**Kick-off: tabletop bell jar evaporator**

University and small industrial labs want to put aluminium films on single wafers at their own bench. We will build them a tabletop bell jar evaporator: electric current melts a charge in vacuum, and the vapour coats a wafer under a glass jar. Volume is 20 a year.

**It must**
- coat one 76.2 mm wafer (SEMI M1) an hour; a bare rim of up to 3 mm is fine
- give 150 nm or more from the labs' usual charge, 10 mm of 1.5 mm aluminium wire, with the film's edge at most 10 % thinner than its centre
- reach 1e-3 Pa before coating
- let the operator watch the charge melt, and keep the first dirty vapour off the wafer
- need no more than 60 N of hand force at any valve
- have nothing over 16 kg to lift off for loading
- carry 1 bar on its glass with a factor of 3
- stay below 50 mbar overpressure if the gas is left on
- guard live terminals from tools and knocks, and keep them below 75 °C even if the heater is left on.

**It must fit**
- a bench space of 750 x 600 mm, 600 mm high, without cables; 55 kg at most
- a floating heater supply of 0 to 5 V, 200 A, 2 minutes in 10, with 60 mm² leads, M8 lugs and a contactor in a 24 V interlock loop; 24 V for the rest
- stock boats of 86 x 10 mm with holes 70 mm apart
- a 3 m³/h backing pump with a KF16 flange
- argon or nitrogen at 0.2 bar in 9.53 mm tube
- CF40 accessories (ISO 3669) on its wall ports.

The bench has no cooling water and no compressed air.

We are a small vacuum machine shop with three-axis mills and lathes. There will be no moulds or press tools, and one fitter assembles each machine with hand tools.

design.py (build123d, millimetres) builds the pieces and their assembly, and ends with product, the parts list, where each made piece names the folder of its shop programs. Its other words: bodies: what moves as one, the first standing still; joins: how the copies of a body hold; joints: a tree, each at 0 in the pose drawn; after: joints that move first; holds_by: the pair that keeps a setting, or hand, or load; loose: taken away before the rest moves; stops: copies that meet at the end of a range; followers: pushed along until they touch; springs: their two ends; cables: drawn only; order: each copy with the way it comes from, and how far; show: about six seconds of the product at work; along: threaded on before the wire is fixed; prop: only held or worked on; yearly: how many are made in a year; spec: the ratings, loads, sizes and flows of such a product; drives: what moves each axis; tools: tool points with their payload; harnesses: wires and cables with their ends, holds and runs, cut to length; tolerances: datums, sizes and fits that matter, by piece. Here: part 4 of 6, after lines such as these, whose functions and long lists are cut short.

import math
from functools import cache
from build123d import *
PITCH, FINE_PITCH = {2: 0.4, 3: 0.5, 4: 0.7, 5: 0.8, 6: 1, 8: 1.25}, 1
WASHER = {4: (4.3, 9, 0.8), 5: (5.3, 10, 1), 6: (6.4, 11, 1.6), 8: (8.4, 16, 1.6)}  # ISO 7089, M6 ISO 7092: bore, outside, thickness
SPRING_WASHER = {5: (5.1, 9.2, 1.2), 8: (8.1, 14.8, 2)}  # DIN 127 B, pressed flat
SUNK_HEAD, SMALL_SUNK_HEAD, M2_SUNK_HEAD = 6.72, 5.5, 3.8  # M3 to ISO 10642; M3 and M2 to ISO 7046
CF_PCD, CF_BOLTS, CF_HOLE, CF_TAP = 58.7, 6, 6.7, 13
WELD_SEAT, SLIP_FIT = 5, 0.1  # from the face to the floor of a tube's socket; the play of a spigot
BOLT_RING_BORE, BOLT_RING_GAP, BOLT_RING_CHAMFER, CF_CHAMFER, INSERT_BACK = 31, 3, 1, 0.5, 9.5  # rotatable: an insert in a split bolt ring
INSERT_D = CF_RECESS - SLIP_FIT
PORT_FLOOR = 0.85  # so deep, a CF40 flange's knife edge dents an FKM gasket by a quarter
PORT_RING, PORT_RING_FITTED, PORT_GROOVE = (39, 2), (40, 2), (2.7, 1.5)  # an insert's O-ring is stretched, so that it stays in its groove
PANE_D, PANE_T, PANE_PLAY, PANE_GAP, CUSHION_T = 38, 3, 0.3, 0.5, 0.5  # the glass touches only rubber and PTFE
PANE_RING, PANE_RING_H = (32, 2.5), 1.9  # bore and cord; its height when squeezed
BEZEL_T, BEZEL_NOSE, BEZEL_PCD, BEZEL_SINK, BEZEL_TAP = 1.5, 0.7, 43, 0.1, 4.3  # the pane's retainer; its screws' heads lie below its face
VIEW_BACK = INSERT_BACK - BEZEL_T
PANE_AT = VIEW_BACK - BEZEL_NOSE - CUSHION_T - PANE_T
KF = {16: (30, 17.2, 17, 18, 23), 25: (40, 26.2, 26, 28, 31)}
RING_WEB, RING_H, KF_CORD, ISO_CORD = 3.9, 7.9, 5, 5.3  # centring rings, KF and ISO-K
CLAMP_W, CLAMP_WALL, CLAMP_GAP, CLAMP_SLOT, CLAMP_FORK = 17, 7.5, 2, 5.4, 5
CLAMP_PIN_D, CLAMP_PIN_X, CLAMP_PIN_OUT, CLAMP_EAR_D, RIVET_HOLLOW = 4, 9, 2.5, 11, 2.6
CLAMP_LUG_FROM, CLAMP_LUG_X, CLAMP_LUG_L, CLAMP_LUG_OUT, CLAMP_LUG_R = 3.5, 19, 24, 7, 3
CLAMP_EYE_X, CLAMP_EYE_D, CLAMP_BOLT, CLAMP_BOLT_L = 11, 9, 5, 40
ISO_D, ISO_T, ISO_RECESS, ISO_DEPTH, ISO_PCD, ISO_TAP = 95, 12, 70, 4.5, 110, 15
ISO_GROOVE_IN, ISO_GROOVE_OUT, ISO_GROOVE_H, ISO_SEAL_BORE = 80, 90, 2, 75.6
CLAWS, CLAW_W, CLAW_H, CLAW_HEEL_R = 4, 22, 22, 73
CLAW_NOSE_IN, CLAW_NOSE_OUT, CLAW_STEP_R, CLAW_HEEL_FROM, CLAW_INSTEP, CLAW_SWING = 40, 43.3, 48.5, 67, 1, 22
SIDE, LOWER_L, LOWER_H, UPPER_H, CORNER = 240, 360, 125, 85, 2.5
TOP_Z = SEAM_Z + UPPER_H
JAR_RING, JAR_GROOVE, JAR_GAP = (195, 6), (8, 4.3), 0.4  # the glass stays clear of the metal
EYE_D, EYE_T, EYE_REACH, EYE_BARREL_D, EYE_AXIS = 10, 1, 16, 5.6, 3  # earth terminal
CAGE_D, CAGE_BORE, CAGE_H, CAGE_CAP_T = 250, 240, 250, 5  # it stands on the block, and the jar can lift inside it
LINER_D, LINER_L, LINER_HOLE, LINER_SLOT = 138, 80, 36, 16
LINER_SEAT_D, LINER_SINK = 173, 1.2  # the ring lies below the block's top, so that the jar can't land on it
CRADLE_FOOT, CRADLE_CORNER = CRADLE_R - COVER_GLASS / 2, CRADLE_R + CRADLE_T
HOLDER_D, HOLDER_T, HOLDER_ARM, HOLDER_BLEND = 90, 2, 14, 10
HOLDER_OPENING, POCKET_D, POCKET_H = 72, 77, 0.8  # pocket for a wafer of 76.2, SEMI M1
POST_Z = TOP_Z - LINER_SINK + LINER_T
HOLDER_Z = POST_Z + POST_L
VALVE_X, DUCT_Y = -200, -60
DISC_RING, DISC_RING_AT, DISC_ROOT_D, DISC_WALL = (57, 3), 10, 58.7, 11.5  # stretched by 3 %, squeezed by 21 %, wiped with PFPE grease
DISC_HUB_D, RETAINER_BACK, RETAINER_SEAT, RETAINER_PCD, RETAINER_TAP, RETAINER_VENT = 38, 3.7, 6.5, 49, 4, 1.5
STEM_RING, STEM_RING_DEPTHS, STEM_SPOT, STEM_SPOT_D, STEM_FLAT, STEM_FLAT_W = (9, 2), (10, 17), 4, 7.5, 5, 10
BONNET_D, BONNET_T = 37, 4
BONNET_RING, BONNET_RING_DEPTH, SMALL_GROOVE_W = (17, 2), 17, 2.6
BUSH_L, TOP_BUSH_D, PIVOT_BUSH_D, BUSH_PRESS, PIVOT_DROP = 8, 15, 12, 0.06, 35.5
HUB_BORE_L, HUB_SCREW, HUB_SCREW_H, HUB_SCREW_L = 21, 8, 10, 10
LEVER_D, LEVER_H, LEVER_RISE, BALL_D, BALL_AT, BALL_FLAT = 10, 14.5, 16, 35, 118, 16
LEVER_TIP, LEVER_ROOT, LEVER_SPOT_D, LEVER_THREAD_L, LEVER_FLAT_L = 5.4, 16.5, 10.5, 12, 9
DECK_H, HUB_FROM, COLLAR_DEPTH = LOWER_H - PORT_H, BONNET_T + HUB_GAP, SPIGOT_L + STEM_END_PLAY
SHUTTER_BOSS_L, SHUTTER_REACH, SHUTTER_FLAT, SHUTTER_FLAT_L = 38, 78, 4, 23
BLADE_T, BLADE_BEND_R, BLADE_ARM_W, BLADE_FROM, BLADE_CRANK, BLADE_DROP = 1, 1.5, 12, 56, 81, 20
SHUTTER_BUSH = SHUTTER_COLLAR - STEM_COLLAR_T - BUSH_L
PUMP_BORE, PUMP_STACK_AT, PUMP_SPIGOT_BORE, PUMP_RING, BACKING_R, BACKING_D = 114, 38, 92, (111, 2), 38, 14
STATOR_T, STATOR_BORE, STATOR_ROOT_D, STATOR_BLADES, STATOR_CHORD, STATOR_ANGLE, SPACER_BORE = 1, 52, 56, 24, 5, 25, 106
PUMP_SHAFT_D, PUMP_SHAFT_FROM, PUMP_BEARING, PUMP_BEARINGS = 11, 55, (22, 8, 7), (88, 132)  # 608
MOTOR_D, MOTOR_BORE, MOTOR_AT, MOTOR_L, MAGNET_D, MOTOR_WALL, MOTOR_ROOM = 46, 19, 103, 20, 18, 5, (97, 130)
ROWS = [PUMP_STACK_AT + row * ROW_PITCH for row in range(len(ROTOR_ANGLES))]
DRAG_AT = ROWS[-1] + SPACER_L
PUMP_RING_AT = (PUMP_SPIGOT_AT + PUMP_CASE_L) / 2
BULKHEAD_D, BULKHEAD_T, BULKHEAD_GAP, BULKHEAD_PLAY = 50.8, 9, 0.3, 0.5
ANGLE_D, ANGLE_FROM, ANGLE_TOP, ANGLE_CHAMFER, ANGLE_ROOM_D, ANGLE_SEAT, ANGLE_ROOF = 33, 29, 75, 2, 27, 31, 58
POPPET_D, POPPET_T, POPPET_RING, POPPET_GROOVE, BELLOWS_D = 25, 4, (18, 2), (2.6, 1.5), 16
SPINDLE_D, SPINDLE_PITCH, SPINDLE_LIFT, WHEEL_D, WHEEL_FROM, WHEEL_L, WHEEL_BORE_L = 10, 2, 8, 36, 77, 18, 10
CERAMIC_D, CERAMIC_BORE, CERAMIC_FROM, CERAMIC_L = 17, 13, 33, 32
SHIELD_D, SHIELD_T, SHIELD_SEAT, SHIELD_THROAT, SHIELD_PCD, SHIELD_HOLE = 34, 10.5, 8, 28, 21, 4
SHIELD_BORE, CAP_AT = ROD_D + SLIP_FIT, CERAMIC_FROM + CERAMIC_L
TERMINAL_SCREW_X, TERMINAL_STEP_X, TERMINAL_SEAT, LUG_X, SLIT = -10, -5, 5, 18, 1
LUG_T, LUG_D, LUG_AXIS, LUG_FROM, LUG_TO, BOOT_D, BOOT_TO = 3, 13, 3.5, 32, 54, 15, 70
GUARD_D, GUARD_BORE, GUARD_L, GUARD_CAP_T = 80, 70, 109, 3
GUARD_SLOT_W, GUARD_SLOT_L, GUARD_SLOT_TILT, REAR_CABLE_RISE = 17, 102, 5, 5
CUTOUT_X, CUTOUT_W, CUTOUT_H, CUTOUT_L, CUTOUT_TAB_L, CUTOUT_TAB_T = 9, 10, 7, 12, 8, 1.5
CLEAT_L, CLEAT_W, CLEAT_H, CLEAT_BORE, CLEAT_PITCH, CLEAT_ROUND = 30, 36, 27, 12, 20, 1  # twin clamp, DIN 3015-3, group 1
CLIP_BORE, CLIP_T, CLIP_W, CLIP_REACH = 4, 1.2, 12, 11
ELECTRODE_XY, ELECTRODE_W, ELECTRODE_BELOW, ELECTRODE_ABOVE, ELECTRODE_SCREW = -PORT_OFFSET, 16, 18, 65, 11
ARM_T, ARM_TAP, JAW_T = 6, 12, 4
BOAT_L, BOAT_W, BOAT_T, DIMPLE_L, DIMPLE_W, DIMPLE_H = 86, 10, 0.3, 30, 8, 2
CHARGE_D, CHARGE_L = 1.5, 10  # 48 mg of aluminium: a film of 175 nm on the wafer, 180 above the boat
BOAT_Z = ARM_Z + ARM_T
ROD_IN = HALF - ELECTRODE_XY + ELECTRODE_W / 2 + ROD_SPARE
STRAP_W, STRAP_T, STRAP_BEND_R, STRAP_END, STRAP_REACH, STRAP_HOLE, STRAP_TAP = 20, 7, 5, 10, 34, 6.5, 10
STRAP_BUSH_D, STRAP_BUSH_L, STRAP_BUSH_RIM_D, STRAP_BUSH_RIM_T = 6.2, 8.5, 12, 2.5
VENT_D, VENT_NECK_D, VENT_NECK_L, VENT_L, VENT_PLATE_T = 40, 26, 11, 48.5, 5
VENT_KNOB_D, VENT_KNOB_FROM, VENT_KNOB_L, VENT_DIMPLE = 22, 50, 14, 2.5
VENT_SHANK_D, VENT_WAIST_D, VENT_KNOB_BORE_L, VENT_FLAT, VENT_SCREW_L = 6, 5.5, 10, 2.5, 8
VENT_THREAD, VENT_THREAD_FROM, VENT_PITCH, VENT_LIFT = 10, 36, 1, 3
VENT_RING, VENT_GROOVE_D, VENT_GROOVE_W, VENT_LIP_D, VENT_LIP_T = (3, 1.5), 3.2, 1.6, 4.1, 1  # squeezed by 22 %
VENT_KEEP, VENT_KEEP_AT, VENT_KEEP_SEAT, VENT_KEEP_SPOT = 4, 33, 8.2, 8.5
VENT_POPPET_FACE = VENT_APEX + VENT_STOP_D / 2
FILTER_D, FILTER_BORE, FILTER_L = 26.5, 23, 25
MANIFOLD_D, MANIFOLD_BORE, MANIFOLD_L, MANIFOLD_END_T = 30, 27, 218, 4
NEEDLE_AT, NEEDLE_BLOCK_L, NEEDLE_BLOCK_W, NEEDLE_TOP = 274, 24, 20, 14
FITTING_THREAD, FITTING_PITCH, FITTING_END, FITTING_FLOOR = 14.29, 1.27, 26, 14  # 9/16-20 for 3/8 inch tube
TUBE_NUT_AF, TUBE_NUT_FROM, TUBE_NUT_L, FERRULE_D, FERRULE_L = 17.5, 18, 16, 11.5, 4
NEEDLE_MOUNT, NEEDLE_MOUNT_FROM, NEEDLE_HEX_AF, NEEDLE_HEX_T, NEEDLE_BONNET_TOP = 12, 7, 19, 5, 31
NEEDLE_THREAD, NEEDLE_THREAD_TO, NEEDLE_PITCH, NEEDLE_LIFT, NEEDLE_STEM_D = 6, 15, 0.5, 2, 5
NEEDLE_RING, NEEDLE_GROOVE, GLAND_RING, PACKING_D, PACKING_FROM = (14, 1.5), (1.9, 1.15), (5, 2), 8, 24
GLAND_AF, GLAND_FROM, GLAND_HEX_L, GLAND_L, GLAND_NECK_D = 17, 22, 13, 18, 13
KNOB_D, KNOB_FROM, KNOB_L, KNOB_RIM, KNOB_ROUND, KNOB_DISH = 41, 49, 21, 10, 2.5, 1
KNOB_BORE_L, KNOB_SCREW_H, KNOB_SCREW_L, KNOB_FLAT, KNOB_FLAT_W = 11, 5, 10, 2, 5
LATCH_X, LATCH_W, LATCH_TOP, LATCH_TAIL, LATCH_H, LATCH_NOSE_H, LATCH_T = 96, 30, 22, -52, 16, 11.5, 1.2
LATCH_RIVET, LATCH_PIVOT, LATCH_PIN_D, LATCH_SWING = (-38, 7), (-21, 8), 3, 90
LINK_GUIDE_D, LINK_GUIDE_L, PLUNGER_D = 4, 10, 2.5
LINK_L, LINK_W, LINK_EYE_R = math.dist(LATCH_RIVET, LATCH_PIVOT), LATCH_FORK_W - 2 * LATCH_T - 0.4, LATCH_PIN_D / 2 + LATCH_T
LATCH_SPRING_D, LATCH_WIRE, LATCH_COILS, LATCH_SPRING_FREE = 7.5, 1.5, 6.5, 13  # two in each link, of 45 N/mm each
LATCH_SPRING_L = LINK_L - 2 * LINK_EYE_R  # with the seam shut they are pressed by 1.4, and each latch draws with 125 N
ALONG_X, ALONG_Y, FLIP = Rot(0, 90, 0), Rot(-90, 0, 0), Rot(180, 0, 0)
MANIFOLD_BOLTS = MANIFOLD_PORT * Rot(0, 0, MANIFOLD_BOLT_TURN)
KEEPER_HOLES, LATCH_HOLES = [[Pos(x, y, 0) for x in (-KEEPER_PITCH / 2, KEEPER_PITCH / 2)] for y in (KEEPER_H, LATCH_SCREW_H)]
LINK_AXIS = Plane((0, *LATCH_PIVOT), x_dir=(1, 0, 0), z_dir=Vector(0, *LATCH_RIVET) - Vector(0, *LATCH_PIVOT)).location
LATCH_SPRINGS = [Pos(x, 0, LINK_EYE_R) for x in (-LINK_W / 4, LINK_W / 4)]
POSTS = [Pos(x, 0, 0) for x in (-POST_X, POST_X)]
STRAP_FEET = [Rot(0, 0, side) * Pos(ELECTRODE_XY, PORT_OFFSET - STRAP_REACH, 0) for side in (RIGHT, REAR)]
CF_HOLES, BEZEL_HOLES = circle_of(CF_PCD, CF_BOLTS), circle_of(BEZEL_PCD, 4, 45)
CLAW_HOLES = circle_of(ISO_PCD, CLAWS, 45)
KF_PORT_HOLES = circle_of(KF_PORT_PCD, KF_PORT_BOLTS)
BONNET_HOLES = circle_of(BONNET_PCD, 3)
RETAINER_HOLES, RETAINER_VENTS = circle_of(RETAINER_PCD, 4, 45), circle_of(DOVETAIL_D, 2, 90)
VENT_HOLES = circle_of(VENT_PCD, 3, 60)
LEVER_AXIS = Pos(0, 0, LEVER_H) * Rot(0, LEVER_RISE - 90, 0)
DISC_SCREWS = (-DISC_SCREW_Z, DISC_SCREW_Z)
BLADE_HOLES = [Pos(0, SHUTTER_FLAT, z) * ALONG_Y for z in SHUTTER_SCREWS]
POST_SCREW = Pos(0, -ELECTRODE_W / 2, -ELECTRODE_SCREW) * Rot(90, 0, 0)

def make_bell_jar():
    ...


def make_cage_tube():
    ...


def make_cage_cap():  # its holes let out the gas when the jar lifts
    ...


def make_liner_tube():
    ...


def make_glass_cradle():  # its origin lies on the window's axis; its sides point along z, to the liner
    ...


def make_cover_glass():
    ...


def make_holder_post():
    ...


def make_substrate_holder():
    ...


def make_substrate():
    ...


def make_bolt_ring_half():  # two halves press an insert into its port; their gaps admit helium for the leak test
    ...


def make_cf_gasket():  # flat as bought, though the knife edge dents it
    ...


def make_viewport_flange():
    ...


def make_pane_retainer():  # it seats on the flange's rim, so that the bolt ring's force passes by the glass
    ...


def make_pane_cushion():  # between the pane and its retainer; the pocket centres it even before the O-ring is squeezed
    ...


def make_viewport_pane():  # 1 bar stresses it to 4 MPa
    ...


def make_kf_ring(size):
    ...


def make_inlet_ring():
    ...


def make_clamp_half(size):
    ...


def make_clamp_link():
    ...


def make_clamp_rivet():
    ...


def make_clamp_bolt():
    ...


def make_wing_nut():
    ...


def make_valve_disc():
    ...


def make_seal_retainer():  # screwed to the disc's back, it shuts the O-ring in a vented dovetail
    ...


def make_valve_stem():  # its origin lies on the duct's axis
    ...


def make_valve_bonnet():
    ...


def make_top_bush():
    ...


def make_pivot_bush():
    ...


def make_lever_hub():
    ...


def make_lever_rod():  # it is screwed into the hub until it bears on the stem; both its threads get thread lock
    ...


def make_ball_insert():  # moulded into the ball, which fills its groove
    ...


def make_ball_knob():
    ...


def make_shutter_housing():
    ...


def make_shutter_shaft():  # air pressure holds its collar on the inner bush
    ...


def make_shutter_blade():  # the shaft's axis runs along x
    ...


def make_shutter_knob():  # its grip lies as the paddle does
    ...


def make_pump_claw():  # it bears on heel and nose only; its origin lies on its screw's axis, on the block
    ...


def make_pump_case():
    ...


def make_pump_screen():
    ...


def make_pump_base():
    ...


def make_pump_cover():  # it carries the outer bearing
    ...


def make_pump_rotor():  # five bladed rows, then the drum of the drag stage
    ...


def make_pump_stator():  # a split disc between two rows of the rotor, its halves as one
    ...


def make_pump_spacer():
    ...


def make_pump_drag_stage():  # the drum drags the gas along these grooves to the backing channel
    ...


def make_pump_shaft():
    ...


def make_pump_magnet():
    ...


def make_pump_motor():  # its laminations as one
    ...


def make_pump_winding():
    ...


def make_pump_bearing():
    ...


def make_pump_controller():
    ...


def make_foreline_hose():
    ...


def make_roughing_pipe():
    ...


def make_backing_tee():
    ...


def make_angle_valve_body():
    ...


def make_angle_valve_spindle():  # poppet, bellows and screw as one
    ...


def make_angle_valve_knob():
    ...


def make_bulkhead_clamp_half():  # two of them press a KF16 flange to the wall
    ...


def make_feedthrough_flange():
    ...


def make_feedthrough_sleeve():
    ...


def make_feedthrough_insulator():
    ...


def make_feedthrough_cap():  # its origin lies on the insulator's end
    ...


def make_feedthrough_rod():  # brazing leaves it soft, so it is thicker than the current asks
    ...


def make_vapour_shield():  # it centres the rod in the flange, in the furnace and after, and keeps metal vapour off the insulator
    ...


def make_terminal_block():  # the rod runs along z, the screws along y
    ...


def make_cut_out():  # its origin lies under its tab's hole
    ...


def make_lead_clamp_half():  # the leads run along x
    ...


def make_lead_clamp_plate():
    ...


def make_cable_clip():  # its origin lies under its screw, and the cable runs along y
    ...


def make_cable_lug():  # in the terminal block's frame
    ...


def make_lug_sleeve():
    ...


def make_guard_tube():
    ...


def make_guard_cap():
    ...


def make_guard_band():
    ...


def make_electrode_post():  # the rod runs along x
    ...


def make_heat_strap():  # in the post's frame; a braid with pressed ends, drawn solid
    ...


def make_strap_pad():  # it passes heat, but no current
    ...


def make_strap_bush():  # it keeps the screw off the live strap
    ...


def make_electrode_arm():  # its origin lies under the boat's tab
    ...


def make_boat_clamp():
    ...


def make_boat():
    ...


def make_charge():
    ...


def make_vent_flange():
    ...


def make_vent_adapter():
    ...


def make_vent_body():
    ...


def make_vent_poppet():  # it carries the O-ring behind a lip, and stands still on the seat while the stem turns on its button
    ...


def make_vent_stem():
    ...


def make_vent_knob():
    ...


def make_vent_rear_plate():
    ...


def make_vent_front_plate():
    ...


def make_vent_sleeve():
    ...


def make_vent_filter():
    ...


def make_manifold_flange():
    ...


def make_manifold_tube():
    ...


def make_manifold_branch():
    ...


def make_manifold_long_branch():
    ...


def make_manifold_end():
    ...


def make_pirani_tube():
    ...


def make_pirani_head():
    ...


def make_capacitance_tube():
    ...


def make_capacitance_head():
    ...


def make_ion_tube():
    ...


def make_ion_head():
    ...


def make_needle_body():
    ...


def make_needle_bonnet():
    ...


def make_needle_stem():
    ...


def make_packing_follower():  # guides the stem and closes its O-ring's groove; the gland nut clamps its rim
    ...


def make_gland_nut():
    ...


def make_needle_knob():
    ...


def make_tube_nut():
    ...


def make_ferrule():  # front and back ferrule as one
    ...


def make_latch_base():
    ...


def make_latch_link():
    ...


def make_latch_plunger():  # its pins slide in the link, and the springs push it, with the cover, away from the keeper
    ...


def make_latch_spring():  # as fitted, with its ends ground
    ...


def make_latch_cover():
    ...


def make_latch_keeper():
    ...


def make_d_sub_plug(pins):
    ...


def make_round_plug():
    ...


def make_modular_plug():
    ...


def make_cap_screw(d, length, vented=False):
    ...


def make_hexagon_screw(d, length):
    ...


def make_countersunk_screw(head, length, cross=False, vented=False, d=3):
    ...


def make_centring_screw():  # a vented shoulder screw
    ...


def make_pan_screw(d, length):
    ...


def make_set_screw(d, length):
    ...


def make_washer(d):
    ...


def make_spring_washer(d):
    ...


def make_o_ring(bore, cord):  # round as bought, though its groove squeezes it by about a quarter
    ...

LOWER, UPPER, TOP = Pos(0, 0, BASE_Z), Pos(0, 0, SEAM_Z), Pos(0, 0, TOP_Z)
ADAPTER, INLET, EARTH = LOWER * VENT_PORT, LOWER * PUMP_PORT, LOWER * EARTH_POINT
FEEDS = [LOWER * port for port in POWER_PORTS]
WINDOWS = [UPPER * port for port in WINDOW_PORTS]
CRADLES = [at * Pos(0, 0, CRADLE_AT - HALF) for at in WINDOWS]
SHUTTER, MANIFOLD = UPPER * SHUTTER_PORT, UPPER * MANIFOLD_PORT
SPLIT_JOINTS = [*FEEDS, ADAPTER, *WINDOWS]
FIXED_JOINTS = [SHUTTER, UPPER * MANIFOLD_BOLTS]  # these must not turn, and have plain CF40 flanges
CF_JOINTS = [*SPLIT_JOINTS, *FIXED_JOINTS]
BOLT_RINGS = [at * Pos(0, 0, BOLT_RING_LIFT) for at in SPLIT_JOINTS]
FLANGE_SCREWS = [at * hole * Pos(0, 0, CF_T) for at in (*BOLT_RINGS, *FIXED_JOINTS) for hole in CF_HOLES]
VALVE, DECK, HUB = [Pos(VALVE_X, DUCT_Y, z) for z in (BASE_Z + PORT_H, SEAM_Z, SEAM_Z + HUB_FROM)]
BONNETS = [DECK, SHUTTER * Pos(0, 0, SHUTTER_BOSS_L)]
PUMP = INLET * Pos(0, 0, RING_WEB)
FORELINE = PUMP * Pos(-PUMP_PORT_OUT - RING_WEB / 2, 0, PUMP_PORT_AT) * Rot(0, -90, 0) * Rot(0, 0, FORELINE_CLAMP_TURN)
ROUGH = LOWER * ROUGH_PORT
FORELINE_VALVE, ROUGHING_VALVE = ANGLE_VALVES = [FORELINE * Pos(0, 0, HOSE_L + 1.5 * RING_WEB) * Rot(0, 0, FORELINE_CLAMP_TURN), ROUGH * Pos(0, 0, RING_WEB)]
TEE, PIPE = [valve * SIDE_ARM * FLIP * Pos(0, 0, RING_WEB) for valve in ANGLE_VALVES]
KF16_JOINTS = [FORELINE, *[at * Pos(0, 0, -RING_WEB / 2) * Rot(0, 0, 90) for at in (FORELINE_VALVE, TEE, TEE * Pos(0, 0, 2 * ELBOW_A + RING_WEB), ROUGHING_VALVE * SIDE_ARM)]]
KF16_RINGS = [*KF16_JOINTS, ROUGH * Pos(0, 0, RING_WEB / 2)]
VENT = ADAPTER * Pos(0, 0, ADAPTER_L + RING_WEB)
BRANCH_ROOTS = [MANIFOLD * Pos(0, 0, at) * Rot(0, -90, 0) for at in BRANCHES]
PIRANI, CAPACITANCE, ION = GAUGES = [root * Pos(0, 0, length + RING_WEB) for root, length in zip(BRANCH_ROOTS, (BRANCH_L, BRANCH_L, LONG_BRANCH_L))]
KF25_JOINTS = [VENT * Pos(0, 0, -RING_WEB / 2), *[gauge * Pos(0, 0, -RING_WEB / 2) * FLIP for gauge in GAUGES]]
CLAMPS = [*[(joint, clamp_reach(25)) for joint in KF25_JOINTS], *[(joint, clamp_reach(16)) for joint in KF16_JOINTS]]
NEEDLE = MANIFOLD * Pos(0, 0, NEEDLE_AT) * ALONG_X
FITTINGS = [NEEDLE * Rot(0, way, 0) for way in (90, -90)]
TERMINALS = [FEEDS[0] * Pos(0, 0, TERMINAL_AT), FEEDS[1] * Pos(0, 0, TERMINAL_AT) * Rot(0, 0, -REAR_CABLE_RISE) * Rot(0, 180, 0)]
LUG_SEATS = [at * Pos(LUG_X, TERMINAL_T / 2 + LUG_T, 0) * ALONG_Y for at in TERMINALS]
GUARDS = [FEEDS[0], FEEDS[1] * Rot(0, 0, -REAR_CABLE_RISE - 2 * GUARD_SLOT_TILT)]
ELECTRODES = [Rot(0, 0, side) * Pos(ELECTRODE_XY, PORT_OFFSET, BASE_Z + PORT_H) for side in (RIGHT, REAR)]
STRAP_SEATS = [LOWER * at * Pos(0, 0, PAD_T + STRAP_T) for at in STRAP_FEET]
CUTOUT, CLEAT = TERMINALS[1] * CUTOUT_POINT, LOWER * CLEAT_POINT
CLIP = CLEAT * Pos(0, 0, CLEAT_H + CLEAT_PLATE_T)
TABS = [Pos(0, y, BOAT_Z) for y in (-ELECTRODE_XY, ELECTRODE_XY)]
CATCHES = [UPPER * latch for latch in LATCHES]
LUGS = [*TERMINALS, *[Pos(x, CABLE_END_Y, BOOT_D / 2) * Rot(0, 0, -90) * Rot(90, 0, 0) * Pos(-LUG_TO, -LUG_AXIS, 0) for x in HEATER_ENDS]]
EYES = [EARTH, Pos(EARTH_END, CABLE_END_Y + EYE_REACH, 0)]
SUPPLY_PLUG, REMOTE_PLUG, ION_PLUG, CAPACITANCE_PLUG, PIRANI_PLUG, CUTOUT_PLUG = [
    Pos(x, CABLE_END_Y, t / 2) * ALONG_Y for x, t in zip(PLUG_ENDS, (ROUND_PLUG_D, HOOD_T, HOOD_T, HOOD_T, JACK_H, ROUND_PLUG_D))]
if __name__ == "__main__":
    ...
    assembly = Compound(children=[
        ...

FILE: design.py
        Pos(0, 0, TOP_Z - LINER_SINK - LINER_L) * make_liner_tube(),  # Liner tube-1
        *[at * make_glass_cradle() for at in CRADLES],  # Glass cradle
        *[at * Pos(0, 0, CRADLE_CORNER) * make_cover_glass() for at in CRADLES],  # Cover glass
        *[Pos(0, 0, POST_Z) * at * make_holder_post() for at in POSTS],  # Holder post
        Pos(0, 0, HOLDER_Z) * make_substrate_holder(),  # Substrate holder-1
        *[Pos(0, 0, HOLDER_Z + HOLDER_T) * at * make_washer(6) for at in POSTS],  # Holder washer
        *[Pos(0, 0, HOLDER_Z + HOLDER_T + WASHER[6][2]) * at * make_cap_screw(6, 12, True) for at in POSTS],  # Holder screw
        Pos(0, 0, HOLDER_Z + HOLDER_T - POCKET_H) * make_substrate(),  # Substrate-1
        Pos(0, 0, TOP_Z + (JAR_GAP - JAR_GROOVE[1]) / 2) * make_o_ring(*JAR_RING),  # Jar O-ring-1
        Pos(0, 0, TOP_Z + JAR_GAP) * make_bell_jar(),  # Bell jar-1
        TOP * make_cage_tube(),  # Cage tube-1
        TOP * Pos(0, 0, CAGE_H) * make_cage_cap(),  # Cage cap-1
        *[at * Pos(0, 0, PORT_GROOVE[1] / 2 - PORT_FLOOR) * make_o_ring(*PORT_RING_FITTED) for at in SPLIT_JOINTS],  # Port O-ring
        *[at * Pos(0, 0, -PORT_FLOOR) * make_cf_gasket() for at in FIXED_JOINTS],  # Flange gasket
        *[at * Rot(0, 0, turn) * make_bolt_ring_half() for at in BOLT_RINGS for turn in (0, 180)],  # Bolt ring half
        *[at * make_washer(6) for at in FLANGE_SCREWS],  # Flange washer
        *[at * Pos(0, 0, WASHER[6][2]) * make_cap_screw(6, 25) for at in FLANGE_SCREWS],  # Flange screw
        *[at * make_viewport_flange() for at in WINDOWS],  # Viewport flange
        *[at * Pos(0, 0, PANE_AT - PANE_RING_H / 2) * make_o_ring(*PANE_RING) for at in WINDOWS],  # Viewport O-ring
        *[at * Pos(0, 0, PANE_AT) * make_viewport_pane() for at in WINDOWS],  # Viewport pane
        *[at * Pos(0, 0, PANE_AT + PANE_T) * make_pane_cushion() for at in WINDOWS],  # Pane cushion
        *[at * Pos(0, 0, VIEW_BACK) * make_pane_retainer() for at in WINDOWS],  # Pane retainer

        *[at * hole * Pos(0, 0, INSERT_BACK - BEZEL_SINK) * make_countersunk_screw(M2_SUNK_HEAD, 5, True, d=2) for at in WINDOWS for hole in BEZEL_HOLES],  # Pane screw
        *[at * make_latch_base() for at in CATCHES],  # Latch base
        *[at * LINK_AXIS * make_latch_link() for at in CATCHES],  # Latch link
        *[at * LINK_AXIS * seat * make_latch_spring() for at in CATCHES for seat in LATCH_SPRINGS],  # Latch spring
        *[at * LINK_AXIS * Pos(0, 0, LINK_L) * FLIP * make_latch_plunger() for at in CATCHES],  # Latch plunger
        *[at * make_latch_cover() for at in CATCHES],  # Latch cover
        *[at * make_latch_keeper() for at in CATCHES],  # Latch keeper
        *[at * hole * Pos(0, 0, LATCH_T) * make_pan_screw(3, 8) for at in CATCHES for hole in LATCH_HOLES],  # Latch screw
        *[at * hole * Pos(0, 0, LATCH_T) * make_pan_screw(3, 8) for at in CATCHES for hole in KEEPER_HOLES],  # Keeper screw
        VALVE * Pos(0, 0, -PIVOT_DROP - BUSH_L) * make_pivot_bush(),  # Pivot bush-1
        VALVE * ALONG_X * make_valve_disc(),  # Valve disc-1
        VALVE * ALONG_X * Pos(0, 0, DISC_RING_AT) * make_o_ring(DISC_ROOT_D, DISC_RING[1]),  # Disc O-ring-1
        VALVE * ALONG_X * make_seal_retainer(),  # Seal retainer-1
        *[VALVE * ALONG_X * at * Pos(0, 0, RETAINER_BACK) * FLIP * make_countersunk_screw(SUNK_HEAD, 6, vented=True) for at in RETAINER_HOLES],  # Retainer screw
        VALVE * make_valve_stem(),  # Valve stem-1
        *[VALVE * Pos(-STEM_SPOT, 0, z) * Rot(0, -90, 0) * make_cap_screw(4, 12, True) for z in DISC_SCREWS],  # Disc screw
        VALVE * Pos(-STEM_SPOT, 0, 0) * Rot(0, -90, 0) * make_centring_screw(),  # Centring screw-1
        *[at * Pos(0, 0, -depth) * make_o_ring(*STEM_RING) for at in BONNETS for depth in STEM_RING_DEPTHS],  # Stem O-ring
        *[at * make_valve_bonnet() for at in BONNETS],  # Valve bonnet
        *[at * Pos(0, 0, -BONNET_RING_DEPTH) * make_o_ring(*BONNET_RING) for at in BONNETS],  # Bonnet O-ring
        *[at * Pos(0, 0, BONNET_T - BUSH_L) * make_top_bush() for at in BONNETS],  # Top bush
        *[at * hole * Pos(0, 0, BONNET_T) * make_countersunk_screw(SUNK_HEAD, 10) for at in BONNETS for hole in BONNET_HOLES],  # Bonnet screw
        *[at * Pos(0, STEM_FLAT + HUB_SCREW_L, HUB_FROM + HUB_SCREW_H) * ALONG_Y * make_set_screw(HUB_SCREW, HUB_SCREW_L) for at in BONNETS],  # Hub screw
        SHUTTER * make_shutter_housing(),  # Shutter housing-1
        SHUTTER * Pos(0, 0, SHUTTER_BUSH) * make_top_bush(),  # Top bush-3
        SHUTTER * make_shutter_shaft(),  # Shutter shaft-1
        SHUTTER * Pos(0, 0, SHUTTER_BOSS_L + HUB_FROM) * make_shutter_knob(),  # Shutter knob-1
        SHUTTER * ALONG_X * ALONG_Y * make_shutter_blade(),  # Shutter blade-1
        *[SHUTTER * at * Pos(0, 0, BLADE_T) * make_cap_screw(4, 10) for at in BLADE_HOLES],  # Blade screw
        HUB * make_lever_hub(),  # Lever hub-1
        HUB * LEVER_AXIS * Pos(0, 0, LEVER_TIP) * make_lever_rod(),  # Lever rod-1
        HUB * LEVER_AXIS * Pos(0, 0, BALL_AT - BALL_FLAT) * make_ball_insert(),  # Ball insert-1
        HUB * LEVER_AXIS * Pos(0, 0, BALL_AT - BALL_FLAT) * make_ball_knob(),  # Ball knob-1
        INLET * Pos(0, 0, RING_WEB / 2) * make_inlet_ring(),  # Inlet ring-1
        INLET * Pos(0, 0, RING_WEB / 2) * make_o_ring(ISO_SEAL_BORE, ISO_CORD),  # Inlet seal-1
        *[INLET * at * make_pump_claw() for at in CLAW_HOLES],  # Pump claw
        *[INLET * at * Pos(0, 0, CLAW_H) * Rot(0, 0, 30) * make_hexagon_screw(8, 35) for at in CLAW_HOLES],  # Claw screw
        PUMP * make_pump_case(),  # Turbo pump case-1
        PUMP * Pos(0, 0, ISO_T / 2) * make_pump_screen(),  # Turbo pump screen-1
        PUMP * make_pump_base(),  # Turbo pump base-1
        PUMP * make_pump_cover(),  # Turbo pump cover-1
        PUMP * Pos(0, 0, PUMP_RING_AT) * make_o_ring(*PUMP_RING),  # Turbo pump seal-1
        *[PUMP * Pos(0, 0, z) * make_pump_spacer() for z in ROWS],  # Turbo pump spacer
        *[PUMP * Pos(0, 0, z - STATOR_T) * make_pump_stator() for z in ROWS[1:]],  # Turbo pump stator
        PUMP * Pos(0, 0, DRAG_AT) * make_pump_drag_stage(),  # Turbo pump drag stage-1
        PUMP * make_pump_rotor(),  # Turbo pump rotor-1
        PUMP * make_pump_shaft(),  # Turbo pump shaft-1
        PUMP * Pos(0, 0, MOTOR_AT) * make_pump_magnet(),  # Turbo pump magnet-1
        PUMP * Pos(0, 0, MOTOR_AT) * make_pump_motor(),  # Turbo pump motor-1
        PUMP * Pos(0, 0, MOTOR_AT) * make_pump_winding(),  # Turbo pump winding-1
        *[PUMP * Pos(0, 0, z) * make_pump_bearing() for z in PUMP_BEARINGS],  # Turbo pump bearing
        PUMP * make_pump_controller(),  # Turbo pump controller-1
        FORELINE * Pos(0, 0, RING_WEB / 2) * make_foreline_hose(),  # Foreline hose-1
        *[at * make_angle_valve_body() for at in ANGLE_VALVES],  # Angle valve body
        *[at * make_angle_valve_spindle() for at in ANGLE_VALVES],  # Angle valve spindle
        *[at * Pos(0, 0, ANGLE_SEAT + POPPET_GROOVE[1] / 2) * make_o_ring(*POPPET_RING) for at in ANGLE_VALVES],  # Angle valve seal
        *[at * Pos(0, 0, WHEEL_FROM) * make_angle_valve_knob() for at in ANGLE_VALVES],  # Angle valve knob
        TEE * make_backing_tee(),  # Backing tee-1
        PIPE * make_roughing_pipe(),  # Roughing pipe-1
        *[ROUGH * Rot(0, 0, turn) * make_bulkhead_clamp_half() for turn in (0, 180)],  # Bulkhead clamp half
        *[ROUGH * at * Pos(0, 0, BULKHEAD_GAP + BULKHEAD_T) * Rot(0, 0, 30) * make_hexagon_screw(5, 20) for at in KF_PORT_HOLES],  # Bulkhead screw
        *[at * make_kf_ring(16) for at in KF16_RINGS],  # KF16 ring
        *[at * make_o_ring(KF[16][3], KF_CORD) for at in KF16_RINGS],  # KF16 seal
        *[at * Rot(0, turn, 0) * make_clamp_half(16) for at in KF16_JOINTS for turn in (0, 180)],  # KF16 clamp half
        *[at * make_kf_ring(25) for at in KF25_JOINTS],  # KF25 ring
        *[at * make_o_ring(KF[25][3], KF_CORD) for at in KF25_JOINTS],  # KF25 seal
        *[at * Rot(0, turn, 0) * make_clamp_half(25) for at in KF25_JOINTS for turn in (0, 180)],  # KF25 clamp half
        *[at * Pos(0, reach, 0) * make_clamp_link() for at, reach in CLAMPS],  # Clamp link
        *[at * Pos(x, y, 0) * make_clamp_rivet() for at, reach in CLAMPS for x, y in ((CLAMP_PIN_X, reach), (-CLAMP_PIN_X, reach), (-CLAMP_EYE_X, -reach))],  # Clamp rivet
        *[at * Pos(-CLAMP_EYE_X, -reach, 0) * make_clamp_bolt() for at, reach in CLAMPS],  # Clamp bolt
        *[at * Pos(CLAMP_LUG_X, -reach, 0) * ALONG_X * make_wing_nut() for at, reach in CLAMPS],  # Wing nut
        *[at * make_feedthrough_flange() for at in FEEDS],  # Feedthrough flange
        *[at * make_feedthrough_sleeve() for at in FEEDS],  # Feedthrough sleeve
        *[at * Pos(0, 0, CERAMIC_FROM) * make_feedthrough_insulator() for at in FEEDS],  # Feedthrough insulator
        *[at * Pos(0, 0, CAP_AT) * make_feedthrough_cap() for at in FEEDS],  # Feedthrough cap
        *[at * Pos(0, 0, -ROD_IN) * make_feedthrough_rod() for at in FEEDS],  # Feedthrough rod
        *[at * Pos(0, 0, -SHIELD_SEAT) * make_vapour_shield() for at in FEEDS],  # Vapour shield
        *[at * make_terminal_block() for at in TERMINALS],  # Terminal block
        *[at * Pos(TERMINAL_SCREW_X, TERMINAL_SEAT, 0) * ALONG_Y * make_cap_screw(4, 12) for at in TERMINALS],  # Terminal screw
        *[at * make_cable_lug() for at in LUGS],  # Cable lug
        *[at * Pos(LUG_FROM, LUG_AXIS, 0) * ALONG_X * make_lug_sleeve() for at in LUGS],  # Lug sleeve
        *[at * make_washer(8) for at in LUG_SEATS],  # Lug washer
        *[at * Pos(0, 0, WASHER[8][2]) * make_spring_washer(8) for at in LUG_SEATS],  # Lug spring washer
        *[at * Pos(0, 0, WASHER[8][2] + SPRING_WASHER[8][2]) * make_hexagon_screw(8, 16) for at in LUG_SEATS],  # Lug screw
        CUTOUT * make_cut_out(),  # Thermal cut-out-1
        CUTOUT * Pos(0, 0, CUTOUT_TAB_T) * make_pan_screw(3, 8),  # Cut-out screw-1
        *[CLEAT * Pos(0, 0, CLEAT_H / 2) * side * make_lead_clamp_half() for side in (FLIP, Pos())],  # Lead clamp half
        CLEAT * Pos(0, 0, CLEAT_H) * make_lead_clamp_plate(),  # Lead clamp plate-1
        CLIP * make_cable_clip(),  # Cable clip-1
        CLIP * Pos(0, 0, 2 * CLIP_T) * make_cap_screw(6, 45),  # Lead clamp screw-1
        *[at * Rot(0, 0, GUARD_SLOT_TILT) * make_guard_tube() for at in GUARDS],  # Guard tube
        *[at * Pos(0, 0, GUARD_L) * make_guard_cap() for at in GUARDS],  # Guard cap
        *[at * Pos(0, 0, 0.3) * make_guard_band() for at in GUARDS],  # Guard band
        *[at * make_electrode_post() for at in ELECTRODES],  # Electrode post
        *[at * make_heat_strap() for at in ELECTRODES],  # Heat strap
        *[at * POST_SCREW * Pos(0, 0, STRAP_T) * make_washer(5) for at in ELECTRODES],  # Post washer
        *[at * POST_SCREW * Pos(0, 0, STRAP_T + WASHER[5][2]) * make_cap_screw(5, 25, True) for at in ELECTRODES],  # Post screw
        *[LOWER * at * make_strap_pad() for at in STRAP_FEET],  # Strap pad
        *[at * make_strap_bush() for at in STRAP_SEATS],  # Strap bush
        *[at * Pos(0, 0, STRAP_BUSH_RIM_T) * make_washer(4) for at in STRAP_SEATS],  # Strap washer
        *[at * Pos(0, 0, STRAP_BUSH_RIM_T + WASHER[4][2]) * make_cap_screw(4, 20, True) for at in STRAP_SEATS],  # Strap screw
        *[at * Pos(0, 0, -ARM_T) * make_electrode_arm() for at in TABS],  # Electrode arm
        *[at * Pos(ELECTRODE_XY, 0, 0) * make_cap_screw(5, 16, True) for at in TABS],  # Arm screw
        Pos(0, 0, BOAT_Z) * make_boat(),  # Boat-1
        Pos(0, 0, BOAT_Z + BOAT_T - DIMPLE_H + CHARGE_D / 2) * ALONG_Y * make_charge(),  # Charge-1
        *[at * Pos(0, 0, BOAT_T) * make_boat_clamp() for at in TABS],  # Boat clamp
        *[at * Pos(0, 0, BOAT_T + JAW_T) * make_cap_screw(4, 10, True) for at in TABS],  # Boat screw
        ADAPTER * make_vent_flange(),  # Vent flange-1
        ADAPTER * make_vent_adapter(),  # Vent adapter-1
        VENT * make_vent_body(),  # Vent body-1
        VENT * make_vent_stem(),  # Vent stem-1
        VENT * Pos(0, 0, VENT_KNOB_FROM) * make_vent_knob(),  # Vent knob-1
        VENT * Pos(0, -VENT_FLAT - VENT_SCREW_L, VENT_KNOB_FROM + KNOB_SCREW_H) * Rot(90, 0, 0) * make_set_screw(4, VENT_SCREW_L),  # Vent knob screw-1
        VENT * make_vent_poppet(),  # Vent poppet-1
        VENT * Pos(0, 0, VENT_POPPET_FACE - VENT_RING[1] / 2) * make_o_ring(VENT_GROOVE_D, VENT_RING[1]),  # Vent O-ring-1
        VENT * Pos(VENT_KEEP_SEAT, 0, VENT_KEEP_AT) * ALONG_X * make_pan_screw(VENT_KEEP, 5),  # Vent retaining screw-1
        VENT * Pos(0, 0, VENT_NECK_L) * make_vent_rear_plate(),  # Vent rear plate-1
        VENT * Pos(0, 0, VENT_NECK_L + VENT_PLATE_T) * make_vent_sleeve(),  # Vent sleeve-1
        VENT * Pos(0, 0, (VENT_NECK_L + VENT_L - FILTER_L) / 2) * make_vent_filter(),  # Vent filter-1
        VENT * Pos(0, 0, VENT_L) * make_vent_front_plate(),  # Vent front plate-1
        *[VENT * at * Pos(0, 0, VENT_L) * make_countersunk_screw(SMALL_SUNK_HEAD, 35, True) for at in VENT_HOLES],  # Vent screw
        UPPER * MANIFOLD_BOLTS * make_manifold_flange(),  # Manifold flange-1
        MANIFOLD * Pos(0, 0, WELD_SEAT) * make_manifold_tube(),  # Manifold tube-1
        MANIFOLD * Pos(0, 0, MANIFOLD_L) * make_manifold_end(),  # Manifold end-1
        *[at * make_manifold_branch() for at in BRANCH_ROOTS[:2]],  # Manifold branch
        BRANCH_ROOTS[2] * make_manifold_long_branch(),  # Manifold long branch-1
        PIRANI * make_pirani_tube(),  # Pirani gauge tube-1
        PIRANI * make_pirani_head(),  # Pirani gauge head-1
        CAPACITANCE * make_capacitance_tube(),  # Capacitance gauge tube-1
        CAPACITANCE * make_capacitance_head(),  # Capacitance gauge head-1
        ION * make_ion_tube(),  # Ion gauge tube-1
        ION * make_ion_head(),  # Ion gauge head-1
        NEEDLE * make_needle_body(),  # Needle body-1
        NEEDLE * Pos(0, 0, NEEDLE_TOP - NEEDLE_GROOVE[1] / 2) * make_o_ring(*NEEDLE_RING),  # Needle O-ring-1
        NEEDLE * make_needle_bonnet(),  # Needle bonnet-1
        NEEDLE * make_needle_stem(),  # Needle stem-1
        NEEDLE * Pos(0, 0, PACKING_FROM + SMALL_GROOVE_W / 2) * make_o_ring(*GLAND_RING),  # Gland O-ring-1
        NEEDLE * Pos(0, 0, NEEDLE_BONNET_TOP) * make_packing_follower(),  # Packing follower-1
        NEEDLE * Pos(0, 0, GLAND_FROM) * make_gland_nut(),  # Gland nut-1
        NEEDLE * Pos(0, 0, KNOB_FROM) * make_needle_knob(),  # Needle knob-1
        NEEDLE * Pos(0, -KNOB_FLAT - KNOB_SCREW_L, KNOB_FROM + KNOB_SCREW_H) * Rot(90, 0, 0) * make_set_screw(4, KNOB_SCREW_L),  # Needle knob screw-1
        *[at * Pos(0, 0, FITTING_END) * make_ferrule() for at in FITTINGS],  # Ferrule
        *[at * Pos(0, 0, TUBE_NUT_FROM) * make_tube_nut() for at in FITTINGS],  # Tube nut
        SUPPLY_PLUG * make_round_plug(),  # Supply plug-1
        *[at * make_d_sub_plug(15) for at in (REMOTE_PLUG, ION_PLUG)],  # Wide plug
        CAPACITANCE_PLUG * make_d_sub_plug(9),  # Narrow plug-1
        PIRANI_PLUG * make_modular_plug(),  # Modular plug-1
        CUTOUT_PLUG * make_round_plug(),  # Cut-out plug-1
    ])


def point(place, x=0, y=0, z=0):
    return [round(v, 3) + 0.0 for v in (place * Pos(x, y, z)).position]


def way(place, x=0, y=0, z=0):
    return [round(a - b, 3) + 0.0 for a, b in zip(point(place, x, y, z), point(place))]


def copies(name, count, lot=1):
    """The names of one lot of a piece's copies."""
    return [f"{name}-{(lot - 1) * count + k}" for k in range(1, count + 1)]


def thread(male, d, start, end, pitch=None, place=Pos()):
    return {"male": male, "d": d, "pitch": pitch or PITCH[d], "from": point(place, z=start), "to": point(place, z=end)}


def made(name, material, finish, *threads):
    return {name: {"folder": name.lower().replace(" ", "_"), "material": material, "finish": finish, **({"threads": list(threads)} if threads else {})}}


def bought(name, material, finish, grams, *threads):
    return {"bought": name, "material": material, "finish": finish, "grams": grams, **({"threads": list(threads)} if threads else {})}


def standard(name):
    return {"bought": name, "material": STAINLESS, "finish": "stainless"}


def vented(d, length, grams):
    return bought(f"vented cap screw M{d}x{length}, stainless", STAINLESS, "stainless", grams, thread(True, d, 0, -length))


def o_ring(size):
    return {"bought": "ORING {}x{}".format(*size), "material": FKM, "finish": "black rubber"}


def drawing(datums, *features):
    return {"general": "ISO 2768-mK", "datums": datums, "features": list(features)}


def fit(at, size, **more):
    return {"at": at, "size": size, "ra": 0.8, **more}


def level(at, place=0.05, **more):
    return {"at": at, "place": place, **more}


def groove_floor(ring, z):
    return level([sum(ring) / 2, 0, z], ra=0.8)


def port_floor(port):
    return level(point(port, sum(PORT_RING_FITTED) / 2, 0, -PORT_FLOOR), ra=0.8)


def insert_drawing(back, *features):
    rim = INSERT_D / 2 - 1
    return drawing([[rim, 0, -PORT_FLOOR], [INSERT_D / 2, 0, back / 2]], level([rim, 0, back], 0.03), groove_floor(PORT_RING_FITTED, PORT_GROOVE[1] - PORT_FLOOR), *features)


def put(names, toward=None, travel=30):
    return {"put": [names] if isinstance(names, str) else names, **({"from": toward, "travel": travel} if toward else {})}


def lead(names, *path):
    return {**put(names), "path": list(path)}


def group(name, *steps):
    return {"group": name, "steps": list(steps)}


def bolt_flange(n, names, travel=30):
    at = CF_JOINTS[n - 1]
    out = way(at, z=1)
    halves = [put(half, way(at, x=side)) for half, side in zip(copies("Bolt ring half", 2, n), (1, -1)) if n <= len(SPLIT_JOINTS)]
    gasket = [] if halves else [put(f"Flange gasket-{n - len(SPLIT_JOINTS)}", out)]
    return [*gasket, put(names, out, travel), *halves, put(copies("Flange washer", CF_BOLTS, n), out, 8), put(copies("Flange screw", CF_BOLTS, n), out, 27)]


def stem_steps(n, stem, hub):
    """A shaft with its seals, then its bonnet and its hub."""
    out = way(BONNETS[n - 1], z=1)
    return [
        group(f"stem {n}", put(stem), *[put(ring, out, 50) for ring in reversed(copies("Stem O-ring", 2, n))]), put(f"@stem {n}", out, 125),
        group(f"bonnet {n}", put(f"Valve bonnet-{n}"), put(f"Top bush-{n}", out), put(f"Bonnet O-ring-{n}", way(BONNETS[n - 1], z=-1))),
        put(f"@bonnet {n}", out, 55), put(copies("Bonnet screw", 3, n), out), put(hub, out), put(f"Hub screw-{n}", way(BONNETS[n - 1], y=1)),
    ]


def wrap_clamp(n, halves):  # a wing clamp comes riveted together and is folded round its flanges; here its parts go on one by one
    at = CLAMPS[n - 1][0]
    return [{**put(halves[1], way(at, y=-1), 60), "turn": {"at": point(at), "axis": way(at, z=1), "angle": 90}}, lead(halves[0], way(at, x=16), way(at, 3.5, -14), way(at, y=-70)), put(f"Clamp link-{n}", way(at, y=1), 40)]


def tighten_clamp(n):
    at = CLAMPS[n - 1][0]
    rivets = copies("Clamp rivet", 3, n)
    return [group(f"swing bolt {n}", put(f"Clamp bolt-{n}"), put(f"Wing nut-{n}", way(at, x=1))), put(f"@swing bolt {n}", way(at, y=-1), 40),
            put(rivets, way(at, z=1)) if n <= len(KF25_JOINTS) else lead(rivets, way(at, z=CLAMP_W + 1), way(at, x=-50))]


def braze_feedthrough(n):
    """It is stacked and brazed cap down: each piece stands on a shoulder, and cap and shield, 68 apart, hold the rod upright."""
    inward = way(FEEDS[n - 1], z=-1)
    return group(f"brazement {n}", put(f"Feedthrough cap-{n}"), *[put(f"Feedthrough {part}-{n}", inward) for part in ("insulator", "sleeve", "flange")],
                 put(f"Feedthrough rod-{n}", inward, 100), put(f"Vapour shield-{n}", inward, 100))


def with_port_ring(name, n, *steps):
    """An insert's group, which gets its O-ring last."""
    return group(name, *steps, put(f"Port O-ring-{n}", way(SPLIT_JOINTS[n - 1], z=-1), 100))


def glaze_viewport(n):
    out = way(WINDOWS[n - 1], z=1)
    return with_port_ring(f"viewport {n}", n + 3, put(f"Viewport flange-{n}"),
                          *[put(f"{part}-{n}", out) for part in ("Viewport O-ring", "Viewport pane", "Pane cushion", "Pane retainer")], put(copies("Pane screw", 4, n), out))


def hook_claw(n):
    beside = INLET * Rot(0, 0, -CLAW_SWING) * CLAW_HOLES[n - 1]
    away = [0, math.copysign(80, beside.position.Y - DUCT_Y), 0]
    return {**lead(f"Pump claw-{n}", way(INLET, z=ISO_GROOVE_H + 0.5), way(beside, x=15), away), "turn": {"at": point(INLET), "axis": way(INLET, z=1), "angle": -CLAW_SWING}}


def kf16_ring(n):
    return [f"KF16 ring-{n}", f"KF16 seal-{n}"]


def kf16_clamp(n):
    return [*wrap_clamp(len(KF25_JOINTS) + n, copies("KF16 clamp half", 2, n)), *tighten_clamp(len(KF25_JOINTS) + n)]


def angle_valve(n):
    return [f"Angle valve {part}-{n}" for part in ("body", "spindle", "seal", "knob")]

def feedthrough_steps(n):
    out, along, beside, over = way(FEEDS[n - 1], z=1), way(ELECTRODES[n - 1], x=-22), way(ELECTRODES[n - 1], y=-1), way(TERMINALS[n - 1], y=1)
    cut_out = [put(name, way(CUTOUT, z=1)) for name in ("Thermal cut-out-1", "Cut-out screw-1") if n == 2]
    return [
        with_port_ring(f"feedthrough {n}", n, put(f"@brazement {n}")), *bolt_flange(n, f"@feedthrough {n}", 100), put(f"Guard band-{n}", out, 100),
        put(f"Strap pad-{n}", ABOVE, LOWER_H), lead(f"Electrode post-{n}", along, [0, 0, 100]), put(f"Heat strap-{n}", ABOVE, LOWER_H),
        put(f"Post washer-{n}", beside, 8), put(f"Post screw-{n}", beside, 26), *[put(f"Strap {part}-{n}", ABOVE, LOWER_H) for part in ("bush", "washer", "screw")],
        put(f"Electrode arm-{n}", ABOVE), put(f"Arm screw-{n}", ABOVE),
        *[group(f"lug {k}", put(f"Cable lug-{k}"), put(f"Lug sleeve-{k}", way(LUGS[k - 1], x=1))) for k in (n, n + 2)],
        # The lug is bolted to its block on the bench, so that no spanner twists the feedthrough.
        group(f"terminal {n}", put(f"Terminal block-{n}"), put(f"@lug {n}", over), *[put(f"Lug {part}-{n}", over) for part in ("washer", "spring washer", "screw")], *cut_out),
        put(f"@lug {n + 2}", ABOVE), put(f"@terminal {n}", out), put(f"Terminal screw-{n}", over),
    ]


def guard_steps(n):
    out = way(GUARDS[n - 1], z=1)
    return [group(f"guard {n}", put(f"Guard tube-{n}"), put(f"Guard cap-{n}", out)), put(f"@guard {n}", out, 100)]


def latch_steps(n):  # base, link and cover come riveted together, and are screwed on with the cover open; here the cover goes on last
    at = CATCHES[n - 1]
    out = way(at, z=1)
    return [put(f"Latch keeper-{n}", out), put(copies("Keeper screw", 2, n), out), put([f"Latch base-{n}", f"Latch link-{n}", f"Latch plunger-{n}", *copies("Latch spring", 2, n)], out),
            put(copies("Latch screw", 2, n), out), lead(f"Latch cover-{n}", [0, 0, 2], way(at, z=30))]


def latch_joints(n):
    at = CATCHES[n - 1]
    return [
        {"name": f"latch {n}", "type": "hinge", "on": "base", "moves": f"link {n}", "at": point(at, 0, *LATCH_PIVOT), "axis": way(at, x=-1), "range": [0, LATCH_SWING], "holds_by": [f"Latch cover-{n}", f"Latch keeper-{n}"]},
        {"name": f"latch draw {n}", "type": "slide", "on": f"link {n}", "moves": f"plunger {n}", "at": point(at, 0, *LATCH_RIVET), "axis": way(at * LINK_AXIS, z=1),
         "range": [round(length - LATCH_SPRING_L, 2) for length in (LINK_GUIDE_L, LATCH_SPRING_FREE)], "after": {f"latch {n}": LATCH_SWING}},
        {"name": f"latch cover {n}", "type": "hinge", "on": f"plunger {n}", "moves": f"cover {n}", "at": point(at, 0, *LATCH_RIVET), "axis": way(at, x=1), "range": [0, LATCH_SWING]},
    ]


def socket(copy, kind, place, **more):
    """A cable's end that leaves along the place's z, its pins in a row along x."""
    return {"on": copy, "by": kind, "at": point(place), "out": way(place, z=1), "row": way(place, x=1), **more}


def trailing(name, unit, plug, place, kind, d, amps, length, route):
    """A ready-made cable from a bought unit, with a plug of the same kind for its supply."""
    ends = {"unit": unit, "supply": {**unit, **socket(plug, unit["by"], place * FLIP, drawn=plug)}}
    return {"name": name, "ends": ends, "runs": [["unit", length, *route, "supply"]], "cables": [{"kind": kind, "d": d, "from": "unit", "to": "supply", "amps": amps}]}


def heater_lug(n, on):
    at = LUGS[n - 1]
    return {"on": on, "drawn": f"Cable lug-{n}", "by": "ring M8", "at": point(at, LUG_TO, LUG_AXIS), "out": way(at, x=1), "amps": HEATER_AMPS, "mm2": 60, "fitted_in_place": True}


def lead_clamp(y):
    return {"by": "Lead clamp half-2", "at": point(CLEAT, 0, y, CLEAT_H / 2), "along": FROM_LEFT, "after": "Lead clamp half-2"}


def earth_eye(n, on):
    at = EYES[n - 1]
    return {"on": on, "drawn": f"Earth terminal-{n}", "by": "ring M5", "at": point(at, 0, -EYE_REACH, EYE_AXIS), "out": way(at, y=-1)}


ALUMINIUM, STAINLESS, WELDABLE, COPPER, FKM = "aluminium 6061-T6", "stainless steel 304", "stainless steel 304L", "copper OFHC", "rubber FKM"
HARD_STAINLESS = "stainless steel 17-4PH"  # bought aged, H1150: yield 725 MPa
MIRROR = "polished bright as chrome, not plated"
TURBO = "turbomolecular pump ISO-K63 with brushless motor and controller, 70 l/s, 60000 rpm, 24 V 110 W, backing KF16"
FOOT, BALL_KNOB = "rubber foot 29 x 25 with steel washer, hole M6, 25 kg", "ball knob with brass insert 35 mm, M8, red"
LATCH = f"spring-loaded covered toggle latch 74 x 30, stainless, 300 N, free length of the springs {LATCH_SPRING_FREE}"
WING_CLAMP = "KF wing clamp with link hinge, stainless"
ANGLE_VALVE = "vacuum angle valve KF16, bellows-sealed, with hand knob"
PIRANI_GAUGE, CAPACITANCE_GAUGE, ION_GAUGE = "Pirani gauge KF25 with set point, 24 V 1 W", "capacitance gauge KF25, 1 mbar, 24 V 1 W", "hot ion gauge KF25, 24 V 16 W"
ABOVE, BELOW, FROM_LEFT, FROM_RIGHT, FROM_FRONT, FROM_REAR = [0, 0, 1], [0, 0, -1], [-1, 0, 0], [1, 0, 0], [0, -1, 0], [0, 1, 0]
PAIR, FOUR = (1, 2), (1, 2, 3, 4)
STUBS = [*copies("Manifold branch", 2), "Manifold long branch-1"]
TURBO_PARTS = [*[f"Turbo pump {part}-1" for part in ("case", "screen", "base", "cover", "seal", "drag stage", "rotor", "shaft", "magnet", "motor", "winding", "controller")],
               *copies("Turbo pump spacer", len(ROWS)), *copies("Turbo pump stator", len(ROWS) - 1), *copies("Turbo pump bearing", 2)]
KF25_PAIRS = [("Vent adapter-1", "Vent body-1"), *zip(STUBS, ("Pirani gauge tube-1", "Capacitance gauge tube-1", "Ion gauge tube-1"))]
KF16_LINE = ["Turbo pump base-1", "Foreline hose-1", "Angle valve body-1", "Backing tee-1", "Roughing pipe-1", "Angle valve body-2"]
VENT_TURN, NEEDLE_TURN, SPINDLE_TURN = 360 * VENT_LIFT / VENT_PITCH, 360 * NEEDLE_LIFT / NEEDLE_PITCH, 360 * SPINDLE_LIFT / SPINDLE_PITCH
LINE_VALVES = {1: "foreline valve", 2: "roughing valve"}
CAGE_LIFT, JAR_LIFT, CHAMBER_LIFT = 250, 130, 40  # all lift right off, the block once its gauges are unplugged; the ranges end where they are clear
HEATER_AMPS = 200
